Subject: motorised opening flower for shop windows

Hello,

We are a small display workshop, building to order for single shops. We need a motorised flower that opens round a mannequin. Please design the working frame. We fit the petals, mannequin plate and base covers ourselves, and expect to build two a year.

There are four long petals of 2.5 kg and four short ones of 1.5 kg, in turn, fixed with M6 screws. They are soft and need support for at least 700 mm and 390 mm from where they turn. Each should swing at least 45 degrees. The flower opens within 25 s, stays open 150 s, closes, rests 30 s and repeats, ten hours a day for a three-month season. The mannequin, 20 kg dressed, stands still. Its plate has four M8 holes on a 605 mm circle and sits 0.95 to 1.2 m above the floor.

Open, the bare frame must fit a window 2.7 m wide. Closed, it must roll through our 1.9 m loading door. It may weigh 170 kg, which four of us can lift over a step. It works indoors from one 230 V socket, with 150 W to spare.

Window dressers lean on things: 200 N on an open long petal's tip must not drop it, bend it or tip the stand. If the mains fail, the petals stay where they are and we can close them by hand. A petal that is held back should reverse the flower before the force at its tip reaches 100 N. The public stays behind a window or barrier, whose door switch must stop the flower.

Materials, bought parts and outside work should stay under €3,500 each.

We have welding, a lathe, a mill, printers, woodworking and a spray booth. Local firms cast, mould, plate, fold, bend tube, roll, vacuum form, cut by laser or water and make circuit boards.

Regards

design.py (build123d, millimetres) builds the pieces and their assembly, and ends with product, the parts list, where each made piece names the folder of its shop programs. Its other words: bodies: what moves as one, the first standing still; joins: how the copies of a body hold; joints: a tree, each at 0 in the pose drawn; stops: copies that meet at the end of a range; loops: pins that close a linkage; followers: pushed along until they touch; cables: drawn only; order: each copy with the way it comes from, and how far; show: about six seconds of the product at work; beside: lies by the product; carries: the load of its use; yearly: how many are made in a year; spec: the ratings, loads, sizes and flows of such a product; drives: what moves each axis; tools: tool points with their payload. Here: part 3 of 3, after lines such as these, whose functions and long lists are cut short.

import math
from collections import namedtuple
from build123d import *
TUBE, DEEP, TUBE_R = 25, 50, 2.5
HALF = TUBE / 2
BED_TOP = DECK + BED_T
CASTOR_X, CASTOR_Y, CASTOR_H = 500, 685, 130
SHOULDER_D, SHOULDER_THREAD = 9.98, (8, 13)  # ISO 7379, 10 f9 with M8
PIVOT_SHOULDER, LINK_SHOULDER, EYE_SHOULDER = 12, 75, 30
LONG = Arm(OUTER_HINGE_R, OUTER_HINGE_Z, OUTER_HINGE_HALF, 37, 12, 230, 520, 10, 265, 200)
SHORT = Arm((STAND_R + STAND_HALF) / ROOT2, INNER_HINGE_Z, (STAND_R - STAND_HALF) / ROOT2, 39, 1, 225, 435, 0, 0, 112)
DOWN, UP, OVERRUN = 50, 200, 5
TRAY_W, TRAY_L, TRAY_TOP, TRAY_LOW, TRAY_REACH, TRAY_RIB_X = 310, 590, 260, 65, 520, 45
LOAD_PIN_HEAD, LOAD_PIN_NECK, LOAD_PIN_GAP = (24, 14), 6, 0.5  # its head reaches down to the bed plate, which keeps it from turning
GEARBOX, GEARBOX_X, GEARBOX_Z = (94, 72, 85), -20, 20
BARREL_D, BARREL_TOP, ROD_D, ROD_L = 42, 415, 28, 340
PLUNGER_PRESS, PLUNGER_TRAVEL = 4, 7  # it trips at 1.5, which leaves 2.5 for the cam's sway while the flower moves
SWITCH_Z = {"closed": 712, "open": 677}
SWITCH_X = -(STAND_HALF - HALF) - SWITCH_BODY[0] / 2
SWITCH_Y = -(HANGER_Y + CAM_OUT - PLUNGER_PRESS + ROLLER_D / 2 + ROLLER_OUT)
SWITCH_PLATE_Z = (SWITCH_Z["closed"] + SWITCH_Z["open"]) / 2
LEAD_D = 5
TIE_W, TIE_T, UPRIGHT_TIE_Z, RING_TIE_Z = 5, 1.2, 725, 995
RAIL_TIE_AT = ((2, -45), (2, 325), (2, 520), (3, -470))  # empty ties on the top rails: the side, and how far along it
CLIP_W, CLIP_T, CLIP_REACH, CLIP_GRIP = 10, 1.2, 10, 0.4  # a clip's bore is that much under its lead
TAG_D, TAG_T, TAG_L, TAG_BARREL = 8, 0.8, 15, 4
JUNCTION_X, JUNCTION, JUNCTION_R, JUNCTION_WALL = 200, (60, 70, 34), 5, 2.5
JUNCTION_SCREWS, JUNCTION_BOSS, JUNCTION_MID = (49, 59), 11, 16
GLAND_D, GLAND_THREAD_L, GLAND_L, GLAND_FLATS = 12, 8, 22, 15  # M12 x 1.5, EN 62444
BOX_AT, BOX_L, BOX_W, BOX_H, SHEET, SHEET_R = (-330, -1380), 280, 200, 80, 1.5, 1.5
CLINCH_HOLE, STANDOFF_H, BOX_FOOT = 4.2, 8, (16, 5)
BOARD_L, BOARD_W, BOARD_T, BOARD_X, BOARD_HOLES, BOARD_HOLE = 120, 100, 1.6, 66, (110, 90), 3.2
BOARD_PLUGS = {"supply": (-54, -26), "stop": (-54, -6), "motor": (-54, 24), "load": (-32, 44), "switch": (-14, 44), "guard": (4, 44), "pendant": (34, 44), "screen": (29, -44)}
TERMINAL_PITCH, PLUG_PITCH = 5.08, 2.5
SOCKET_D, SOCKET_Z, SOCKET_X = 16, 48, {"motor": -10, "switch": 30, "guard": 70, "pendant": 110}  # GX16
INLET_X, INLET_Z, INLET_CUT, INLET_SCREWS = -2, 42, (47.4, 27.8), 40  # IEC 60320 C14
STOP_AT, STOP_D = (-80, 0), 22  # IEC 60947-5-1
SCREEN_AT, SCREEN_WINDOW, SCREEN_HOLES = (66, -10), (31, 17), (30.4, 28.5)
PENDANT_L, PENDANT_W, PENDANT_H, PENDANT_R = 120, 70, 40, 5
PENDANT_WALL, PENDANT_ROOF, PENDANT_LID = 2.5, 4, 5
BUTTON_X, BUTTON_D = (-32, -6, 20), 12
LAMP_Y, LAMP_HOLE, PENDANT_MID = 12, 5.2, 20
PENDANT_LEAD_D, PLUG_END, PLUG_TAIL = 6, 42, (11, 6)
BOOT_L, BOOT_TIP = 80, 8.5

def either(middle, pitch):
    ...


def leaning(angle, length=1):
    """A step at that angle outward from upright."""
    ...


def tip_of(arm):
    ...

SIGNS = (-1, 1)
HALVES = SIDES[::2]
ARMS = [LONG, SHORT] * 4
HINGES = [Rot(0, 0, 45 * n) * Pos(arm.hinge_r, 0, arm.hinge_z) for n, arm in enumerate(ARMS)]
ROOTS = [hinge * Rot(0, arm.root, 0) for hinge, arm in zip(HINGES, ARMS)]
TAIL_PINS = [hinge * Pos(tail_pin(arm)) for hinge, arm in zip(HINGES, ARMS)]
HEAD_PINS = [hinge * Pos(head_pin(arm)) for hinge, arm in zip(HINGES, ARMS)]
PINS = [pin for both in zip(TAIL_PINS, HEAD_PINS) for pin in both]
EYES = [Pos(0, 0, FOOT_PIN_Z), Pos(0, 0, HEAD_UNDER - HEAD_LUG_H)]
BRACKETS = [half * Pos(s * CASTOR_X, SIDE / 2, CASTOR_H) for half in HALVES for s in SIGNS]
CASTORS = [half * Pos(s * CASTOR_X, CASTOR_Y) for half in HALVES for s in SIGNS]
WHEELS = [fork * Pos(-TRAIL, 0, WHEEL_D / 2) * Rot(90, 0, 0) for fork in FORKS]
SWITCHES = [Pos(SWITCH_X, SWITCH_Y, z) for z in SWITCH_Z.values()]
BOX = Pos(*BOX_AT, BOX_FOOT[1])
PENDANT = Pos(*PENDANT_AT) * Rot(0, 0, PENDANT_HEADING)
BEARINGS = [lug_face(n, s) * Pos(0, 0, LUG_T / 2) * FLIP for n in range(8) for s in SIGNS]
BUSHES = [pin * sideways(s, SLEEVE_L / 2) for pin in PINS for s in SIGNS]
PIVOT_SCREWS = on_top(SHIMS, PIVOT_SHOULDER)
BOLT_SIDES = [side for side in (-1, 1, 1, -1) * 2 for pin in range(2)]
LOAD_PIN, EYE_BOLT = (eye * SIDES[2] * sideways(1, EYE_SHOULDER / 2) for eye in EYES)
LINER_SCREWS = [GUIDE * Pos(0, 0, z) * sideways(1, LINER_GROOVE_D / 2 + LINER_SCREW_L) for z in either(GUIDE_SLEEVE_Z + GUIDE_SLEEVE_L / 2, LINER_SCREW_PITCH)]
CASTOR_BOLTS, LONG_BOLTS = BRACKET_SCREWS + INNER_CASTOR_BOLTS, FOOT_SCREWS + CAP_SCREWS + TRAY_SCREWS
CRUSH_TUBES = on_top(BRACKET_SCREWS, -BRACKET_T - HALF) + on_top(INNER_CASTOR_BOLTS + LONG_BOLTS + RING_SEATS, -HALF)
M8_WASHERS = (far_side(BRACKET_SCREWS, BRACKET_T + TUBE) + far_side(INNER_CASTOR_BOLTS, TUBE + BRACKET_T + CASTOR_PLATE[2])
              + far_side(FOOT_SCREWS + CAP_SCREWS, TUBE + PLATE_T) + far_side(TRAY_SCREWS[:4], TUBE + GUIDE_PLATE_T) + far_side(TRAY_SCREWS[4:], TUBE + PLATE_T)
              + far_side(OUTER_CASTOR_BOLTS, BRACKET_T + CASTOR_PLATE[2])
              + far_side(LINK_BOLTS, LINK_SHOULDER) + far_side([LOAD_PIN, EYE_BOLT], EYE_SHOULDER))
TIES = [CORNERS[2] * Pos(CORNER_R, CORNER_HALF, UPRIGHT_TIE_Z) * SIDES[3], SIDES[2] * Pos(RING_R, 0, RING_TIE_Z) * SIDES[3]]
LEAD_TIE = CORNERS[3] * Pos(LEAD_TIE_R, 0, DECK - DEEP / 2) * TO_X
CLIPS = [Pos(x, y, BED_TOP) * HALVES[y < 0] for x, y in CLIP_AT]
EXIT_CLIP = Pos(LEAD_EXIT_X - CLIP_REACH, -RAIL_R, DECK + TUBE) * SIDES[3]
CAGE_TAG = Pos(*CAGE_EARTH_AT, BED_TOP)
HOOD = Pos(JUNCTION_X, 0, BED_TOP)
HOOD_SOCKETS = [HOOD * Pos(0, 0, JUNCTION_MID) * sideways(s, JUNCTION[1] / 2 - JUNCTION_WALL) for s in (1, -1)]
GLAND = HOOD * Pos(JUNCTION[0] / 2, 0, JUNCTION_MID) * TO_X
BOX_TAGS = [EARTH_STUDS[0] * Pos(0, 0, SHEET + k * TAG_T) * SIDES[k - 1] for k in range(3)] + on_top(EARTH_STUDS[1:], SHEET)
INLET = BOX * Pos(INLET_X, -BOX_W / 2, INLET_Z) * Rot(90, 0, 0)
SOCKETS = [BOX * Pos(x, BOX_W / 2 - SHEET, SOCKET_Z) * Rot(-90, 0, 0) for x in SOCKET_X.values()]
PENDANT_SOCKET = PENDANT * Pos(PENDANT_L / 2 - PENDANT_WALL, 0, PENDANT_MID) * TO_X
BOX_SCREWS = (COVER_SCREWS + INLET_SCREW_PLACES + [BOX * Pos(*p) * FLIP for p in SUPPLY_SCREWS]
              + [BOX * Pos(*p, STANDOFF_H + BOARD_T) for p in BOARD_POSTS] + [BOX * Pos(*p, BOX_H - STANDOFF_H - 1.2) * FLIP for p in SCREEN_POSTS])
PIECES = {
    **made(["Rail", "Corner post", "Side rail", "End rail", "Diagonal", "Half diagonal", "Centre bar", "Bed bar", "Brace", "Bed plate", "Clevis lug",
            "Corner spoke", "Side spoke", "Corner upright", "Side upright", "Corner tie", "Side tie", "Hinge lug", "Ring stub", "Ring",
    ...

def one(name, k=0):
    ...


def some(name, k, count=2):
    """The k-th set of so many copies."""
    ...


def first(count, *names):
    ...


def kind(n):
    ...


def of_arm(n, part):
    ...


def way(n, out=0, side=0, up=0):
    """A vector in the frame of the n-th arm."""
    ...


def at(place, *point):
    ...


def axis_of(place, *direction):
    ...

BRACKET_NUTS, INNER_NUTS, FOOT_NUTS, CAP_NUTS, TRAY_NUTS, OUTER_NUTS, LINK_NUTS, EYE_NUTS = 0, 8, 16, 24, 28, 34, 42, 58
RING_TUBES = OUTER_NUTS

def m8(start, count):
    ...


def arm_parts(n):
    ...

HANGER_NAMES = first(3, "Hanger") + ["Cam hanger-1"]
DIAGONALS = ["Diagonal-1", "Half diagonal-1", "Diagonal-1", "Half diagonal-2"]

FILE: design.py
BODIES = {
    "cage": ["Rail-1"],
    "carriage": [*first(4, "Head bar", "Hanger foot", "Tray rib", "Tray leg", "Tray arm", "Batten", "Bolt M12", "Lock nut M12", "Cam screw", "Washer M5", "Lock nut M5"),
                 *first(4, "Small crush tube", "Washer M12", "Wide washer M12"), *first(2, "Guide liner", "Liner screw with thread lock"),
                 *first(2, "Head lug", "Head rib", "Hanger cap", "Tray side", "Tray end", "Tray beam", "Counterweight", "Switch cam"),
                 *first(8, "Link post", "Batten screw"), *HANGER_NAMES, *first(1, "Head beam", "Tray stringer", "Guide plate", "Guide sleeve", "Slotted guide", "Eye bolt"),
                 *m8(EYE_NUTS + 1, 1), *m8(FOOT_NUTS, len(LONG_BOLTS)), *first(len(LONG_BOLTS), "Long bolt M8"), *(one("Crush tube", k) for k in range(FOOT_NUTS, RING_TUBES)),
                 *(one("Pin sleeve", 2 * n + 1) for n in range(8)), *(bush for n in range(8) for bush in some("Bush", 2 * n + 1))],
    "actuator": ["Actuator case-1"],
    "rod": ["Actuator rod-1"],
    **{f"arm {n + 1}": arm_parts(n) + some("Bush", 2 * n) + some("Hinge ball", n) + some("Shim", n) + some("Pivot screw with thread lock", n) for n in range(8)},
    **{f"link {n + 1}": some(f"{kind(n)} link", n // 2) + some("Link bolt", n) + m8(LINK_NUTS + 2 * n, 2) for n in range(8)},
    **{f"fork {k + 1}": [one("Castor fork", k)] for k in range(4)},
    **{f"wheel {k + 1}": [one("Castor wheel", k)] for k in range(4)},
    **{f"{end} plunger": [one("Switch plunger", k)] for k, end in enumerate(SWITCH_Z)},
}

# All welds are MIG fillets; those of the crush tubes and the column's plug, and those under a bolted plate, are dressed flush.
WELDS = [(bar, diagonal) for bar in ("Bed bar-1", "Bed plate-1") for diagonal in ("Diagonal-1", "Half diagonal-2")]
WELDS += [("Half diagonal-1", "Diagonal-1"), ("Half diagonal-2", "Diagonal-1"), ("Bed plate-1", "Half diagonal-1"), ("Bed plate-1", "Bed bar-1"),
          ("Switch plate-1", "Side upright-7"), ("Head beam-1", "Head bar-2"), ("Head beam-1", "Head bar-4"),
          ("Guide plate-1", "Guide sleeve-1"), ("Guide column-1", "Column foot-1"), ("Guide column-1", "Column plug-1")]
WELDS += [(one("Crush tube", TRAY_NUTS + k), ("Tray stringer-1", "Tray side-1", "Tray side-2")[k // 2]) for k in range(6)]
for k in range(4):
    after, before, post = (k + 1) % 4, (k - 1) % 4, one("Corner post", k)
    WELDS += [(one("Rail", level + k), other) for level in (0, 4) for other in (one("Rail", level + after), post, one("Corner post", before))]
    WELDS += [(post, one("Side rail", after // 2)), (post, one("End rail", k // 2)), (post, DIAGONALS[k]), (post, one("Brace", k)),
              (DIAGONALS[k], one("Brace", k)), (DIAGONALS[k], one("Centre bar", k)), (DIAGONALS[k], one("Centre bar", after)),
              (one("Ring stub", k), one("Side tie", k)), (one("Ring stub", k), one("Ring post", k)), (one("Ring post", k), "Ring-1"),
              (one("Head bar", k), one("Head bar", after)), (HANGER_NAMES[k], one("Hanger foot", k)), (HANGER_NAMES[k], one("Hanger cap", k // 2)),
              (one("Tray side", k // 2), one("Tray end", k % 2)), (one("Tray side", k // 2), one("Tray beam", k % 2)),
              (one("Tray rib", k), one("Tray end", k // 2)), (one("Tray rib", k), one("Tray beam", k // 2)),
              (one("Tray leg", k), one("Tray end", k // 2)), (one("Tray leg", k), one("Tray arm", k)),
              (one("Crush tube", CAP_NUTS + k), one("Head bar", (1, 0, 3, 2)[k])), (one("Small crush tube", k), "Cam hanger-1"), (one("Crush tube", RING_TUBES + k), "Ring-1")]
    for stand, rails in (("Corner", (k, after)), ("Side", (k, k))):
        for spoke, upright, rail in zip(some(f"{stand} spoke", k), some(f"{stand} upright", k), rails):
            WELDS += [(spoke, one("Rail", 4 + rail)), (spoke, upright), (upright, one(f"{stand} tie", k))]
    WELDS += zip(some("Hinge lug", 2 * k) + some("Hinge lug", 2 * k + 1), (one("Corner tie", before), one("Corner tie", k), one("Side tie", k), one("Side tie", after)))
for k in range(2):
    for start, host in ((BRACKET_NUTS, "End rail"), (INNER_NUTS, "Castor rail"), (FOOT_NUTS, "Tray beam")):
        WELDS += [(one("Crush tube", start + 4 * k + i), one(host, k)) for i in range(4)]
    WELDS += [(one("Clevis lug", k), "Bed plate-1"), (one("Head lug", k), "Head beam-1"), (one("Head rib", k), "Head beam-1"), (one("Head rib", k), one("Head bar", 2 * k)),
              ("Tray stringer-1", one("Tray beam", k))]
for n in range(8):
    arm, flange, tube, *rest = arm_parts(n)
    WELDS += [(flange, arm), (flange, tube), *((part, tube if "plug" in part else arm) for part in rest),
              (one("Link post", n), one("Head bar", n // 2)), (one("Link post", n), one("Pin sleeve", 2 * n + 1))]

PRESSED = [(one("Bush", k), one("Pin sleeve", k // 2)) for k in range(32)] + list(zip(first(16, "Hinge bearing"), first(16, "Hinge lug")))
PRESSED += [(liner, "Guide sleeve-1") for liner in first(2, "Guide liner")]  # a light press; the set screw keeps each in
PRESSED += [(part, "Box base-1") for part in first(6, "Clinch nut") + some("Standoff", 0, 4) + ["Earth stud-1"]]
PRESSED += [(part, "Box cover-1") for part in some("Standoff", 1, 4) + ["Earth stud-2"]]
GLUED = [(foot, "Box base-1") for foot in first(4, "Rubber foot")] + [(lamp, "Pendant shell-1") for lamp in ("Green lamp-1", "Red lamp-1")]
GLUED += [("Buffer-1", "Column foot-1"), ("Buffer-2", "Stop disc-1"), ("Screen pane-1", "Box cover-1"), ("Lead boot-1", "Pendant plug-2")]
TIED = [("Cable tie-1", "Corner upright-6"), ("Cable tie-2", "Ring post-3")]  # the second holds no lead
TIED += [("Lead tie-1", "Half diagonal-2"), *((one("Rail tie", k), one("Rail", 4 + side)) for k, (side, _) in enumerate(RAIL_TIE_AT))]

# The pins have no range of their own and don't turn all round: the lift swings the long arms from -7 to 46 degrees,
# the short ones from -5 to 50, and the actuator stays upright
JOINTS = [{"name": "actuator pivot", "type": "hinge", "on": "cage", "moves": "actuator", "at": at(EYES[0]), "axis": [0, 1, 0]},
          {"name": "lift", "type": "slide", "on": "actuator", "moves": "rod", "at": at(EYES[0], 0, 0, BARREL_TOP), "axis": [0, 0, 1], "range": [-DOWN, UP]},
          {"name": "guide", "type": "slide", "on": "cage", "moves": "carriage", "at": [0, 0, TRAY_TOP], "axis": [0, 0, 1], "range": [-DOWN, UP]}]
for n in range(8):
    JOINTS += [{"name": f"arm hinge {n + 1}", "type": "hinge", "on": "cage", "moves": f"arm {n + 1}", "at": at(HINGES[n]), "axis": way(n, side=1)},
               {"name": f"link pin {n + 1}", "type": "hinge", "on": "carriage", "moves": f"link {n + 1}", "at": at(HEAD_PINS[n]), "axis": way(n, side=1)}]
# Each castor's pedal locks its swivel and its wheel; the pedal is drawn as part of the fork
for k in range(4):
    JOINTS += [{"name": f"castor swivel {k + 1}", "type": "hinge", "on": "cage", "moves": f"fork {k + 1}", "at": at(CASTORS[k], 0, 0, CASTOR_H - 12), "axis": [0, 0, 1],
                "holds_by": [one("Castor plate", k), one("Castor fork", k)]},
               {"name": f"castor axle {k + 1}", "type": "hinge", "on": f"fork {k + 1}", "moves": f"wheel {k + 1}", "at": at(WHEELS[k]), "axis": axis_of(WHEELS[k]),
                "holds_by": [one("Castor fork", k), one("Castor wheel", k)]}]
JOINTS += [{"name": f"{end} switch", "type": "slide", "on": "cage", "moves": f"{end} plunger", "at": at(place), "axis": [0, 1, 0], "range": [-PLUNGER_TRAVEL, 0]}
           for end, place in zip(SWITCH_Z, SWITCHES)]


# ---------------------------------------------------------------- order of assembly
# Each weldment has its sleeves reamed and is painted before its bushes, bearings, liners and bolts go in, and the box gets its
# self-clinching nuts, standoffs and studs before its paint; the steps don't list this
UPWARD, DOWNWARD = (0, 0, 1), (0, 0, -1)

def put(names, direction=None, travel=100):
    names = [names] if isinstance(names, str) else list(names)
    return {"put": names, **({"from": list(direction), "travel": travel} if direction else {})}


def each(names, direction=UPWARD, travel=100):
    return [put(name, direction, travel) for name in names]


def led(name, *moves):
    return {"put": [name], "path": [list(move) for move in moves]}


def group(name, *steps):
    return {"group": name, "steps": list(steps)}


def along(name, places, ks, travel):
    """Each copy comes in along its own axis."""
    return [put(one(name, k), axis_of(places[k]), travel) for k in ks]


def nuts_m8(ks):
    return along("Washer M8", M8_WASHERS, ks, 20) + along("Lock nut M8", M8_WASHERS, ks, 17)


def bolted(start, count):
    ks = range(start, start + count)
    if start < FOOT_NUTS:
        return along("Castor bolt M8", CASTOR_BOLTS, ks, 55) + nuts_m8(ks)
    return along("Long bolt M8", LONG_BOLTS, [k - FOOT_NUTS for k in ks], 50) + nuts_m8(ks)


def crush_steps(start, count):
    return along("Crush tube", CRUSH_TUBES, range(start, start + count), 30)


def cage_steps():
    steps = [put("Rail-1"), *each(first(4, "Rail")[1:]), put(first(4, "Corner post"), UPWARD), put(first(2, "Side rail"), UPWARD, 600)]
    steps += [put("Diagonal-1", UPWARD, 600), put(first(2, "Half diagonal"), UPWARD, 600), put(first(4, "Centre bar") + ["Bed bar-1"], UPWARD), put("Bed plate-1", UPWARD)]
    steps += [put(first(2, "Clevis lug"), UPWARD), put(first(2, "End rail"), UPWARD, 600), *crush_steps(BRACKET_NUTS, 8), put(first(4, "Brace"), UPWARD, 600), *each(some("Rail", 1, 4))]
    steps += [put(first(8, "Corner spoke", "Side spoke"), UPWARD), put(first(8, "Corner upright", "Side upright"), UPWARD), put("Switch plate-1", (0, 1, 0), 50)]
    steps += [put(first(count, *names), UPWARD) for count, names in ((4, ("Corner tie", "Side tie")), (16, ("Hinge lug",)), (4, ("Ring stub",)), (4, ("Ring post",)), (1, ("Ring",)))]
    return steps + crush_steps(RING_TUBES, 4) + [put([one("Hinge bearing", k), one("Hinge ball", k)], axis_of(BEARINGS[k]), 15) for k in range(16)]


def castor_steps():
    steps = []
    for k in range(4):
        steps += [put(one("Castor bracket", k), axis_of(BRACKETS[k], 0, 1, 0)), *bolted(BRACKET_NUTS + 2 * k, 2)]
    for k in range(2):
        steps += [group(f"castor rail {k + 1}", put(one("Castor rail", k)), *crush_steps(INNER_NUTS + 4 * k, 4)), put(f"@castor rail {k + 1}", axis_of(HALVES[k], 0, 1, 0), 150)]
    for k in range(4):
        steps += [put([one(f"Castor {part}", k) for part in ("plate", "fork", "wheel")], axis_of(BRACKETS[k], 0, 1, 0), 200), *bolted(INNER_NUTS + 2 * k, 2),
                  put(some("Short bolt M8", k), UPWARD, 30), *nuts_m8(range(OUTER_NUTS + 2 * k, OUTER_NUTS + 2 * k + 2))]
    return steps


def guide_steps():
    tray = [put("Tray side-1"), put(first(2, "Tray end"), UPWARD), put("Tray side-2", UPWARD), put(first(2, "Tray beam"), UPWARD), put(first(4, "Tray rib") + ["Tray stringer-1"], UPWARD),
            *crush_steps(FOOT_NUTS, 8), *crush_steps(TRAY_NUTS, 6), put(first(4, "Tray leg"), DOWNWARD), put(first(4, "Tray arm"), DOWNWARD),
            put(first(4, "Batten"), UPWARD, 60), put(first(8, "Batten screw"), UPWARD, 40)]
    column = [put("Column foot-1"), put("Guide column-1", UPWARD, 20), put("Column plug-1", UPWARD, 20)]
    sleeve = [put("Guide sleeve-1"), put("Guide plate-1", DOWNWARD, 40), put("Guide liner-1", DOWNWARD, 40), put("Guide liner-2", UPWARD, 40),
              *along("Liner screw with thread lock", LINER_SCREWS, range(2), 10)]
    screws = first(6, "Column screw with thread lock")
    return [put(first(5, "Cable clip") + ["Earth tag-5"], UPWARD, 50), put(first(5, "Bed screw with thread lock") + ["Clip screw-1"], UPWARD, 20),
            group("tray", *tray), led("@tray", (0, 0, 160), (0, -1300, 0)), group("column", *column), put("@column", UPWARD, 950), put(screws[:4], UPWARD, 30), put("Buffer-1", UPWARD, 950),
            group("sleeve", *sleeve), put("@sleeve", UPWARD, 900), *bolted(TRAY_NUTS, 4), put("Buffer-2", UPWARD, 30), put("Stop disc-1", UPWARD, 30), put(screws[4], UPWARD, 30),
            put("Guide rod-1", UPWARD, 950), put(screws[5], DOWNWARD, 30), put("Slotted guide-1", UPWARD, 850), *bolted(TRAY_NUTS + 4, 2)]


def head_steps():
    """Head, hangers and the actuator, which hangs from its upper pin, come down through the ring as one, and stand on the guided tray before any arm is hung."""
    head = [put("Head bar-1"), *each(first(4, "Head bar")[1:]), put("Head beam-1", UPWARD), put(first(2, "Head rib"), UPWARD), put(first(2, "Head lug"), DOWNWARD), *crush_steps(CAP_NUTS, 4)]
    for n in range(8):
        head += [group(f"link post {n + 1}", put(one("Link post", n)), put(one("Pin sleeve", 2 * n + 1), way(n, side=1), 70)), put(f"@link post {n + 1}", DOWNWARD)]
    head += along("Bush", BUSHES, [4 * n + i for n in range(8) for i in (2, 3)], 15)
    head += [put(["Actuator case-1", "Actuator rod-1"], DOWNWARD), put("Eye bolt-1", axis_of(EYE_BOLT), 55), *nuts_m8([EYE_NUTS + 1])]
    for k in range(2):
        hanger = [put(one("Hanger cap", k)), put(HANGER_NAMES[2 * k:2 * k + 2], DOWNWARD), put(some("Hanger foot", k), DOWNWARD)]
        if k:
            hanger += [put(first(4, "Small crush tube"), (1, 0, 0), 30), put(first(2, "Switch cam"), (1, 0, 0), 20), put(first(4, "Cam screw"), (-1, 0, 0), 50), put(first(4, "Washer M5"), (1, 0, 0), 20), put(first(4, "Lock nut M5"), (1, 0, 0), 20)]
        head += [group(f"hanger {k + 1}", *hanger), put(f"@hanger {k + 1}", axis_of(HALVES[k], 0, 1, 0), 150), *bolted(CAP_NUTS + 2 * k, 2)]
    return [group("head", *head), put("@head", UPWARD, 900), *bolted(FOOT_NUTS, 8), put("Load pin-1", axis_of(LOAD_PIN), 50), *nuts_m8([EYE_NUTS])]


def weight_steps(k):
    return [led(one("Counterweight", k), axis_of(HALVES[k], 0, 30, 0), (0, 0, 120), axis_of(HALVES[k], 0, 500, 0)), put(some("Washer M12", k), UPWARD, 20),
            put(some("Bolt M12", k), UPWARD, 180), put(some("Wide washer M12", k), DOWNWARD, 30), put(some("Lock nut M12", k), DOWNWARD, 30)]


def arm_steps(n):
    arm, flange, tube, *rest = arm_parts(n)
    inward, outward = (axis_of(ROOTS[n], s, 0, 0) for s in SIGNS)
    welded = [put(arm), put(flange, inward), put(tube, inward), *(put(part, outward if "tab" in part else inward) for part in rest[:-3]),
              *(put(plug, way(n, side=s), 20) for plug, s in zip(rest[-3:], SIGNS)),
              put(rest[-1], way(n, side=1), 70), *along("Bush", BUSHES, (4 * n, 4 * n + 1), 15)]
    moves = [way(n, *leaning(LONG.lean, 900))] if ARMS[n] is LONG else [(0, 0, 60), way(n, out=120), (0, 0, 700)]
    steps = [group(f"arm {n + 1}", *welded), led(f"@arm {n + 1}", *moves), put(some("Shim", n), UPWARD, 30), *along("Pivot screw with thread lock", PIVOT_SCREWS, (2 * n, 2 * n + 1), 30)]

    def from_below(name, side, drop, back=0):
        return led(name, way(n, side=side), (0, 0, -drop), *[way(n, side=back)] * bool(back), way(n, out=900))

    steps += [from_below(link, 5 * s, 200) for link, s in zip(some(f"{kind(n)} link", n // 2), SIGNS)]
    for k in (2 * n + 1, 2 * n):
        drop, side = PINS[k].position.Z - 500, BOLT_SIDES[k]
        round_hanger = 170 * (ARMS[n] is SHORT and k % 2)  # a short arm's upper bolt is brought in on the side away from the hanger
        steps += [from_below(one("Link bolt", k), side * (LINK_SHOULDER + SHOULDER_THREAD[1]), drop, -side * round_hanger),
                  *(from_below(name, -side * lift, drop, side * 25) for name, lift in zip(m8(LINK_NUTS + k, 1), (14, 12)))]
    return steps


def switch_steps():
    return [*(put([one("Limit switch", k), one("Switch plunger", k)], (-1, 0, 0), 30) for k in range(2)),
            put(first(4, "Switch screw"), (-1, 0, 0), 40), *(led(name, (7, 0, 0), (0, 0, -300), (0, -600, 0)) for name in first(4, "Washer M3", "Lock nut M3"))]


def socket_steps(name, k, place):
    return [put(name, axis_of(place, 0, 0, -1), 25), put(one("Socket nut", k), axis_of(place), 25)]


def junction_steps():
    hood = [put("Junction box-1"), *socket_steps("Actuator socket-1", 5, HOOD_SOCKETS[0]), *socket_steps("Load socket-1", 6, HOOD_SOCKETS[1]),
            put("Gland-1", axis_of(GLAND), 20), put("Gland nut-1", axis_of(GLAND, 0, 0, -1), 10)]
    return [group("junction box", *hood), put("@junction box", UPWARD), put(first(4, "Junction screw"), UPWARD, 50)]


def lead_steps():
    """The leads of actuator and load pin are laid in their clips and plugged in; then the red and the grey lead are tied."""
    return [*(put(f"{use} plug-1", axis_of(place), 20) for use, place in zip(("Actuator", "Load"), HOOD_SOCKETS)), {"put": [tie for tie, _ in TIED], "in_place": "tied"}]


def control_steps():
    base = [put("Box base-1"), *(put(one("Clinch nut", k), axis_of(BOX_SCREWS[k], 0, 0, -1), 15) for k in range(6)), put(some("Standoff", 0, 4) + ["Earth stud-1"], DOWNWARD, 20),
            *each(first(3, "Earth tag") + ["Earth nut-1"], UPWARD, 20), put(first(4, "Rubber foot"), DOWNWARD, 10), put("Power supply-1", UPWARD), *along("Box screw", BOX_SCREWS, (6, 7), 15),
            put("Control board-1", UPWARD), *along("Box screw", BOX_SCREWS, range(8, 12), 15), put("Mains inlet-1", axis_of(INLET), 40), *along("Box screw", BOX_SCREWS, (4, 5), 15)]
    for k, name in enumerate(("Motor socket-1", "Switch socket-1", "Guard socket-1", "Pendant socket-1")):
        base += socket_steps(name, k, SOCKETS[k])
    cover = [put("Box cover-1"), put(some("Standoff", 1, 4) + ["Earth stud-2"], UPWARD, 20), *each(["Earth tag-4", "Earth nut-2"], DOWNWARD, 20),
             put("Screen-1", DOWNWARD, 20), *along("Box screw", BOX_SCREWS, range(12, 16), 15), put("Screen pane-1", UPWARD, 20),
             put("Stop button-1", UPWARD, 50), put("Stop button nut-1", DOWNWARD, 50)]
    base += [group("box cover", *cover), put("@box cover", UPWARD), *along("Box screw", BOX_SCREWS, range(4), 15),
             put(["Motor plug-1", "Switch plug-1", "Guard plug-1", "Pendant plug-1"], (0, 1, 0), 20)]
    pendant = [put("Pendant shell-1"), put(["Green lamp-1", "Red lamp-1"], axis_of(PENDANT, 1, 0, 0), 10), *socket_steps("Pendant socket-2", 4, PENDANT_SOCKET),
               put(["Pendant stop button-1", *first(2, "Push button")], UPWARD, 30), put(first(3, "Button nut"), DOWNWARD, 40), put("Pendant lid-1", DOWNWARD, 20), put(first(4, "Pendant screw"), DOWNWARD, 20),
               put("Pendant plug-2", axis_of(PENDANT_SOCKET), 20), put("Lead boot-1", axis_of(PENDANT_SOCKET), 20)]
    return [group("control box", *base), put("@control box", UPWARD), group("pendant", *pendant), put("@pendant", UPWARD)]


ORDER = [*cage_steps(), *castor_steps(), *guide_steps(), *junction_steps(), *head_steps(), *(step for n in (1, 3, 5, 7, 0, 2, 4, 6) for step in arm_steps(n)),
         *weight_steps(0), *weight_steps(1), *switch_steps(), *lead_steps(), *control_steps()]


# ---------------------------------------------------------------- cables
def cable(d, colour, *points):
    """A smooth lead on the fixed body; three more numbers after a point give the way in which it is held there."""
    spots = [Vector(*p[:3]) for p in points]
    ways = [Vector(*p[3:]) if p[3:] else spots[min(k + 1, len(spots) - 1)] - spots[max(k - 1, 0)] for k, p in enumerate(points)]
    return {"d": d, "finish": f"{colour} plastic", "through": [["cage", list(p), list(w.normalized())] for p, w in zip(spots, ways)]}


def wire(d, colour, place, *points):
    return cable(d, colour, *(at(place, *p) for p in points))


TAG_END = (TAG_L, 0, TAG_BARREL / 2)
HOOD_MID, HOOD_BACK = BED_TOP + JUNCTION_MID, JUNCTION[1] / 2 - JUNCTION_WALL - 7
GLAND_BACK = JUNCTION[0] / 2 - GLAND_THREAD_L


def through_clip(clip, sense=1):
    return [at(clip, sense * x, CLIP_REACH, LEAD_D / 2 + CLIP_T) + axis_of(clip, sense, 0, 0) for x in either(0, CLIP_W)]


def to_junction(k):
    """Through the two clips of one edge of the bed plate, and round to the plug on that side."""
    side = 1 - 2 * k
    loop = [(JUNCTION_X + x, side * y, HOOD_MID + z, dx, side * dy, 0) for x, y, z, dx, dy in ((-35, 72, -12, 0, 1), (-36, 108, -11, 0, 1), (-14, 130, -7, 1, 0), (8, 108, -2, 0, -1))]
    return [*(point for clip in CLIPS[2 * k:2 * k + 2] for point in through_clip(clip, side)), *loop, at(HOOD_SOCKETS[k], 0, 0, PLUG_END) + [0, -side, 0]]


ACTUATOR_LEAD = cable(LEAD_D, "black", (6, GEARBOX[1] / 2, 250, 0, 1, 0), (6, 56, 230, 0, 0, -1), (6, 55, 198, 0, 0, -1), (27, 52, 177, 1, 0, 0), *to_junction(0))
LOAD_LEAD = cable(LEAD_D, "black", at(LOAD_PIN, 0, 18, LOAD_PIN_NECK + LOAD_PIN_HEAD[1]) + axis_of(LOAD_PIN), (20, -55, 180, 8, 0, -1), *to_junction(1))
MOTOR_LEAD = cable(LEAD_D, "#a3232f", *(at(GLAND, 0, 0, z) + axis_of(GLAND) for z in (-GLAND_THREAD_L, GLAND_L)), (282, -30, 188, 0, -1, 0), (276, -150, 175), (268, -245, 169),
                   *(at(LEAD_TIE, -DEEP / 2 - LEAD_D / 2, 0, z) + axis_of(LEAD_TIE) for z in either(0, TIE_W)), (297, -325, 169), (262, -460, 183), *through_clip(EXIT_CLIP),
                   (223, -674, 170), (195, -725, 95), (130, -790, 18), (20, -880, 3), (-250, -1060, 3), (-335, -1180, 40), at(SOCKETS[0], 0, 0, 70), at(SOCKETS[0], 0, 0, PLUG_END))
# The red lead's seven cores: three to the actuator's socket, three to the load pin's, and the earth to its tag.
# Two links between the sockets take the load pin's 5 V and 0 V on to the actuator's position sensor.
JUNCTION_WIRES = [
    *(wire(d, colour, HOOD, *((x, side * y, JUNCTION_MID + z) for x, y in ((GLAND_BACK, 1), (12, 3), (2, 13), (0, HOOD_BACK))))
      for side, d, cores in ((1, 1.6, (("red", 1), ("black", -1))), (-1, 1, (("brown", 1.2), ("white", 0), ("blue", -1.2)))) for colour, z in cores),
    cable(1.6, "green", *(at(HOOD, *p) for p in ((GLAND_BACK, 0, JUNCTION_MID - 1.5), (14, 0, 12), (6, 0, 4))), at(CAGE_TAG, *TAG_END)),
    wire(1, "yellow", HOOD, (GLAND_BACK, 0, JUNCTION_MID + 1.9), *((x, y, JUNCTION_MID + 3) for x, y in ((12, 2), (2, 12), (0, HOOD_BACK)))),
    *(wire(1, colour, HOOD, *((x, y, JUNCTION_MID + z) for x, y in ((-3, -HOOD_BACK), (-6, -12), (-6, 12), (-3, HOOD_BACK)))) for colour, z in (("brown", 1.5), ("blue", -1.5))),
]
SWITCH_LEAD = cable(LEAD_D, "grey", (SWITCH_X, SWITCH_Y - 15, SWITCH_Z["closed"] + 16), (SWITCH_X - 5, SWITCH_Y - 20, 755), (-140, -340, 770), (-220, -420, 775), (-260, -446, 765),
                    *(at(TIES[0], -HALF - LEAD_D / 2, 0, z) for z in (12, 0, -12)), (-266, -449, 660), (-256, -458, 570), (-285, -455, 505), (-360, -455, 455), (-500, -455, 285),
                    (-550, -462, 175), (-566, -470, 105), (-605, -482, 74), (-650, -515, 25), (-685, -620, 3), (-660, -790, 3), (-480, -960, 3), (-330, -1090, 12), (-301, -1170, 46),
                    at(SOCKETS[1], 0, 0, 70), at(SOCKETS[1], 0, 0, PLUG_END))
SWITCH_LINK = cable(3, "grey", (SWITCH_X - 3, SWITCH_Y - 30, SWITCH_Z["closed"]), (SWITCH_X - 3, SWITCH_Y - 48, SWITCH_PLATE_Z), (SWITCH_X - 3, SWITCH_Y - 30, SWITCH_Z["open"]))
PENDANT_LEAD = cable(PENDANT_LEAD_D, "grey", at(SOCKETS[3], 0, 0, PLUG_END), at(SOCKETS[3], 0, 0, 65), (-180, -1180, 40), (-100, -1200, 8), (40, -1290, 3), (400, -1400, 3), (1000, -1420, 3), (1340, -1340, 3),
                     at(PENDANT, 280, -20, 6), *(at(PENDANT_SOCKET, 0, 0, PLUG_END + z) for z in (BOOT_L + 20, BOOT_L, 0)))
# A link closes the guard loop for the workshop's trial run; in the shop, the switch of the window's door or of the barrier takes its place.
GUARD_LINK = wire(2.2, "yellow", SOCKETS[2], *((s * x, 0, PLUG_END + z) for s, run in zip(SIGNS, (1, -1)) for x, z in ((2, 0), (3, 8), (9, 24), (6, 34))[::run]))
BOARD_TOP, SOCKET_BACK = STANDOFF_H + BOARD_T, BOX_W / 2 - SHEET - 7
INLET_BACK = 26 - BOX_W / 2


def down_to(use, pole=0.5):
    """The end of a wire, on a terminal or plug of the board."""
    x, y = BOARD_PLUGS[use]
    return [(BOARD_X + x, y + (0.5 - pole) * TERMINAL_PITCH, z) for z in (BOARD_TOP + 20, BOARD_TOP)]


BOX_WIRES = [
    *(wire(2.2, colour, BOX, (INLET_X - 12 + 8 * k, INLET_BACK, INLET_Z + 4), (INLET_X - 16 + 6 * k, INLET_BACK + 14 + 3 * k, INLET_Z + 6), (-45 - 10 * k, -62, 52 + 3 * k), (-55 - 10 * k, -72, 38), (-55 - 10 * k, -72, 19.5))
      for k, colour in enumerate(("brown", "blue", "green"))),
    cable(2.2, "green", at(BOX, INLET_X + 4, INLET_BACK, INLET_Z - 6), at(BOX, INLET_X + 2, INLET_BACK + 10, 30), at(BOX, -8, -72, 20), at(BOX, -14, -78, 10), at(BOX_TAGS[0], *TAG_END)),
    cable(2.2, "green", at(BOX_TAGS[1], *TAG_END), *(at(BOX, *p) for p in ((10, -56, 5), (50, -64, 18), (90, -66, 42), (60, -64, 64), (14, -55, 74))), at(BOX_TAGS[3], *TAG_END)),
    cable(2.2, "green", at(BOX_TAGS[2], *TAG_END), *(at(BOX, *p) for p in ((-16, -20, 9), (-18, 40, 30), (SOCKET_X["motor"] - 6, 75, SOCKET_Z), (SOCKET_X["motor"] - 3, SOCKET_BACK, SOCKET_Z)))),
    *(wire(2.2, colour, BOX, (-100 - 10 * k, -72, 19.5), (-100 - 10 * k, -70, 42), (-70, -40 - 5 * k, 62), (-15, -24 - 5 * k, 48), *down_to("supply", k)) for k, colour in enumerate(("red", "black"))),
    *(wire(2.2, "red", BOX, (STOP_AT[0] + 9, STOP_AT[1] + 2 - 5 * k, BOX_H - 30), (-60, 6 - 5 * k, 50), (-56, 40, 60 - 4 * k), (-36, 60, 66 - 4 * k), (-12, 40, 66 - 4 * k), (6, 6 - 5 * k, 50 - 3 * k),
           *down_to("stop", k)) for k in range(2)),
    *(wire(2.2, colour, BOX, (SOCKET_X["motor"] + 3 * k, SOCKET_BACK, SOCKET_Z), (-4 + 4 * k, 62, SOCKET_Z), (8 + 3 * k, 40, SOCKET_Z - 4), *down_to("motor", k)) for k, colour in enumerate(("red", "black"))),
    wire(3, "black", BOX, (SOCKET_X["motor"], SOCKET_BACK, SOCKET_Z + 3), (SOCKET_X["motor"] + 4, 74, SOCKET_Z + 5), (20, 54, SOCKET_Z), *down_to("load")),
    *(wire(4, "grey", BOX, (SOCKET_X[use], SOCKET_BACK, SOCKET_Z), (SOCKET_X[use], 70, SOCKET_Z - 2), *down_to(use)) for use in ("switch", "guard", "pendant")),
    wire(3, "grey", BOX, (SCREEN_AT[0], SCREEN_AT[1] - 12, BOX_H - STANDOFF_H - 1.2), (68, -20, 56), (90, 15, 50), (120, 10, 50), (118, -30, 48), *down_to("screen")),
]
PENDANT_BACK = PENDANT_L / 2 - PENDANT_WALL - 7
PENDANT_WIRES = [
    *(wire(1, colour, PENDANT, (x + 2 * s, 0, PENDANT_H - 19), (x + 2 * s + 2, 3 * s, 15), (x + 14, s * (8 + k), 12), (44, s * (5 + k), 17), (PENDANT_BACK, s * (1 + k), PENDANT_MID))
      for k, x in enumerate(BUTTON_X) for s, colour in zip(SIGNS, ("black", "yellow"))),
    *(wire(1, colour, PENDANT, (PENDANT_WALL + 5 - PENDANT_L / 2, s * LAMP_Y, PENDANT_MID + 1.2 * t), (-35, s * 15, PENDANT_MID + 2 * t), (30, s * 14, PENDANT_MID + 3 * t), (PENDANT_BACK, 2 * s, PENDANT_MID + 3 * t))
      for s in SIGNS for t, colour in zip(SIGNS, ("black", "red"))),
]

product = {
    "name": "Motorised opening flower for a shop display",
    "yearly": 2,
    "pieces": PIECES,
    "bodies": BODIES,
    "joins": [[a, b, how] for how, pairs in (("weld", WELDS), ("press", PRESSED), ("glue", GLUED), ("tie", TIED)) for a, b in pairs],
    "joints": JOINTS,
    "loops": [{"between": [f"link {n + 1}", f"arm {n + 1}"], "at": at(TAIL_PINS[n]), "axis": way(n, side=1)} for n in range(8)]
             + [{"between": ["rod", "carriage"], "at": at(EYES[1]), "axis": [0, 1, 0]}],
    "stops": [{"joint": "guide", "at": -DOWN, "between": ["Guide liner-1", "Buffer-1"]}, {"joint": "guide", "at": UP, "between": ["Guide liner-2", "Buffer-2"]}],
    "followers": [{"joint": f"{end} switch", "between": [one("Switch plunger", k), one("Switch cam", k)], "toward": 1} for k, end in enumerate(SWITCH_Z)],
    # The thrust is 480 to 550 N bare, and 30 to 450 N with the petals' whole mass at the tips; petals a fifth heavier ask a pull of 60 N.
    # The screw holds both ways without power, so the carriage can be neither lifted by an arm nor dropped.
    "drives": [{"joint": "lift", "by": ["Actuator case-1", "Actuator rod-1"], "rated": 1200, "peak": 1200, "speed": 12}],
    "tools": [{"on": of_arm(n, "arm"), "at": at(HINGES[n] * Pos(tip_of(arm))), "payload_kg": 2.5 if arm is LONG else 1.5} for n, arm in enumerate(ARMS)],  # a petal's whole mass at the tip
    "carries": [{"on": ["Ring-1"], "newtons": 200}],  # a dressed mannequin
    "beside": ["Box base-1", "Pendant shell-1"],
    # 230 V: inlet, switch and T 2 A fuse > supply; earth > supply, base stud > cover stud, and > motor socket, third core of the red lead > tag on the bed plate, in the junction box.
    # 24 V 6.5 A: supply > J1, 4 A fuse > J2, stop button (10 A) > stop relay (8 A) > bridge (3.6 A) > J3, motor socket (5 A), red lead > junction box, actuator socket (5 A) > actuator;
    #   it draws 2.5 A at its rated thrust, and the bridge holds start and stall to 2.7 A.
    # 24 V behind the stop button, 0.2 A fuse > J8, guard > J5, pendant's stop > start button or holding contact > the relay's coil (17 mA);
    #   and > J4, switch socket, grey lead > each limit switch > the gate of its way of the bridge, and a controller input.
    # 5 V 1 A: converter on the board > controller; J6 > screen; J5 > pause button and two lamps; J9, four more cores of the red lead > load socket > load pin,
    #   and > actuator socket > position sensor, which shares the load pin's 5 V and 0 V.
    "cables": [MOTOR_LEAD, *JUNCTION_WIRES, ACTUATOR_LEAD, LOAD_LEAD, SWITCH_LEAD, SWITCH_LINK, PENDANT_LEAD, GUARD_LINK, *BOX_WIRES, *PENDANT_WIRES],
    "order": ORDER,
    "show": [{"move": {"lift": OVERRUN - DOWN}, "seconds": 0.8}, {"move": {"lift": UP - OVERRUN}, "seconds": 2.4}, {"light": True, "seconds": 0.8},
             {"move": {"lift": OVERRUN - DOWN}, "seconds": 2.2}, {"move": {"lift": 0}, "seconds": 0.6}],
    "spec": {"grams": 130000, "volts": 230, "watts": 150,
             "work": [{"drive": "lift", "by": "motor", "out": "arm hinge 1", "travel": 50, "newtons": 26000, "rated": 1200}]},
}
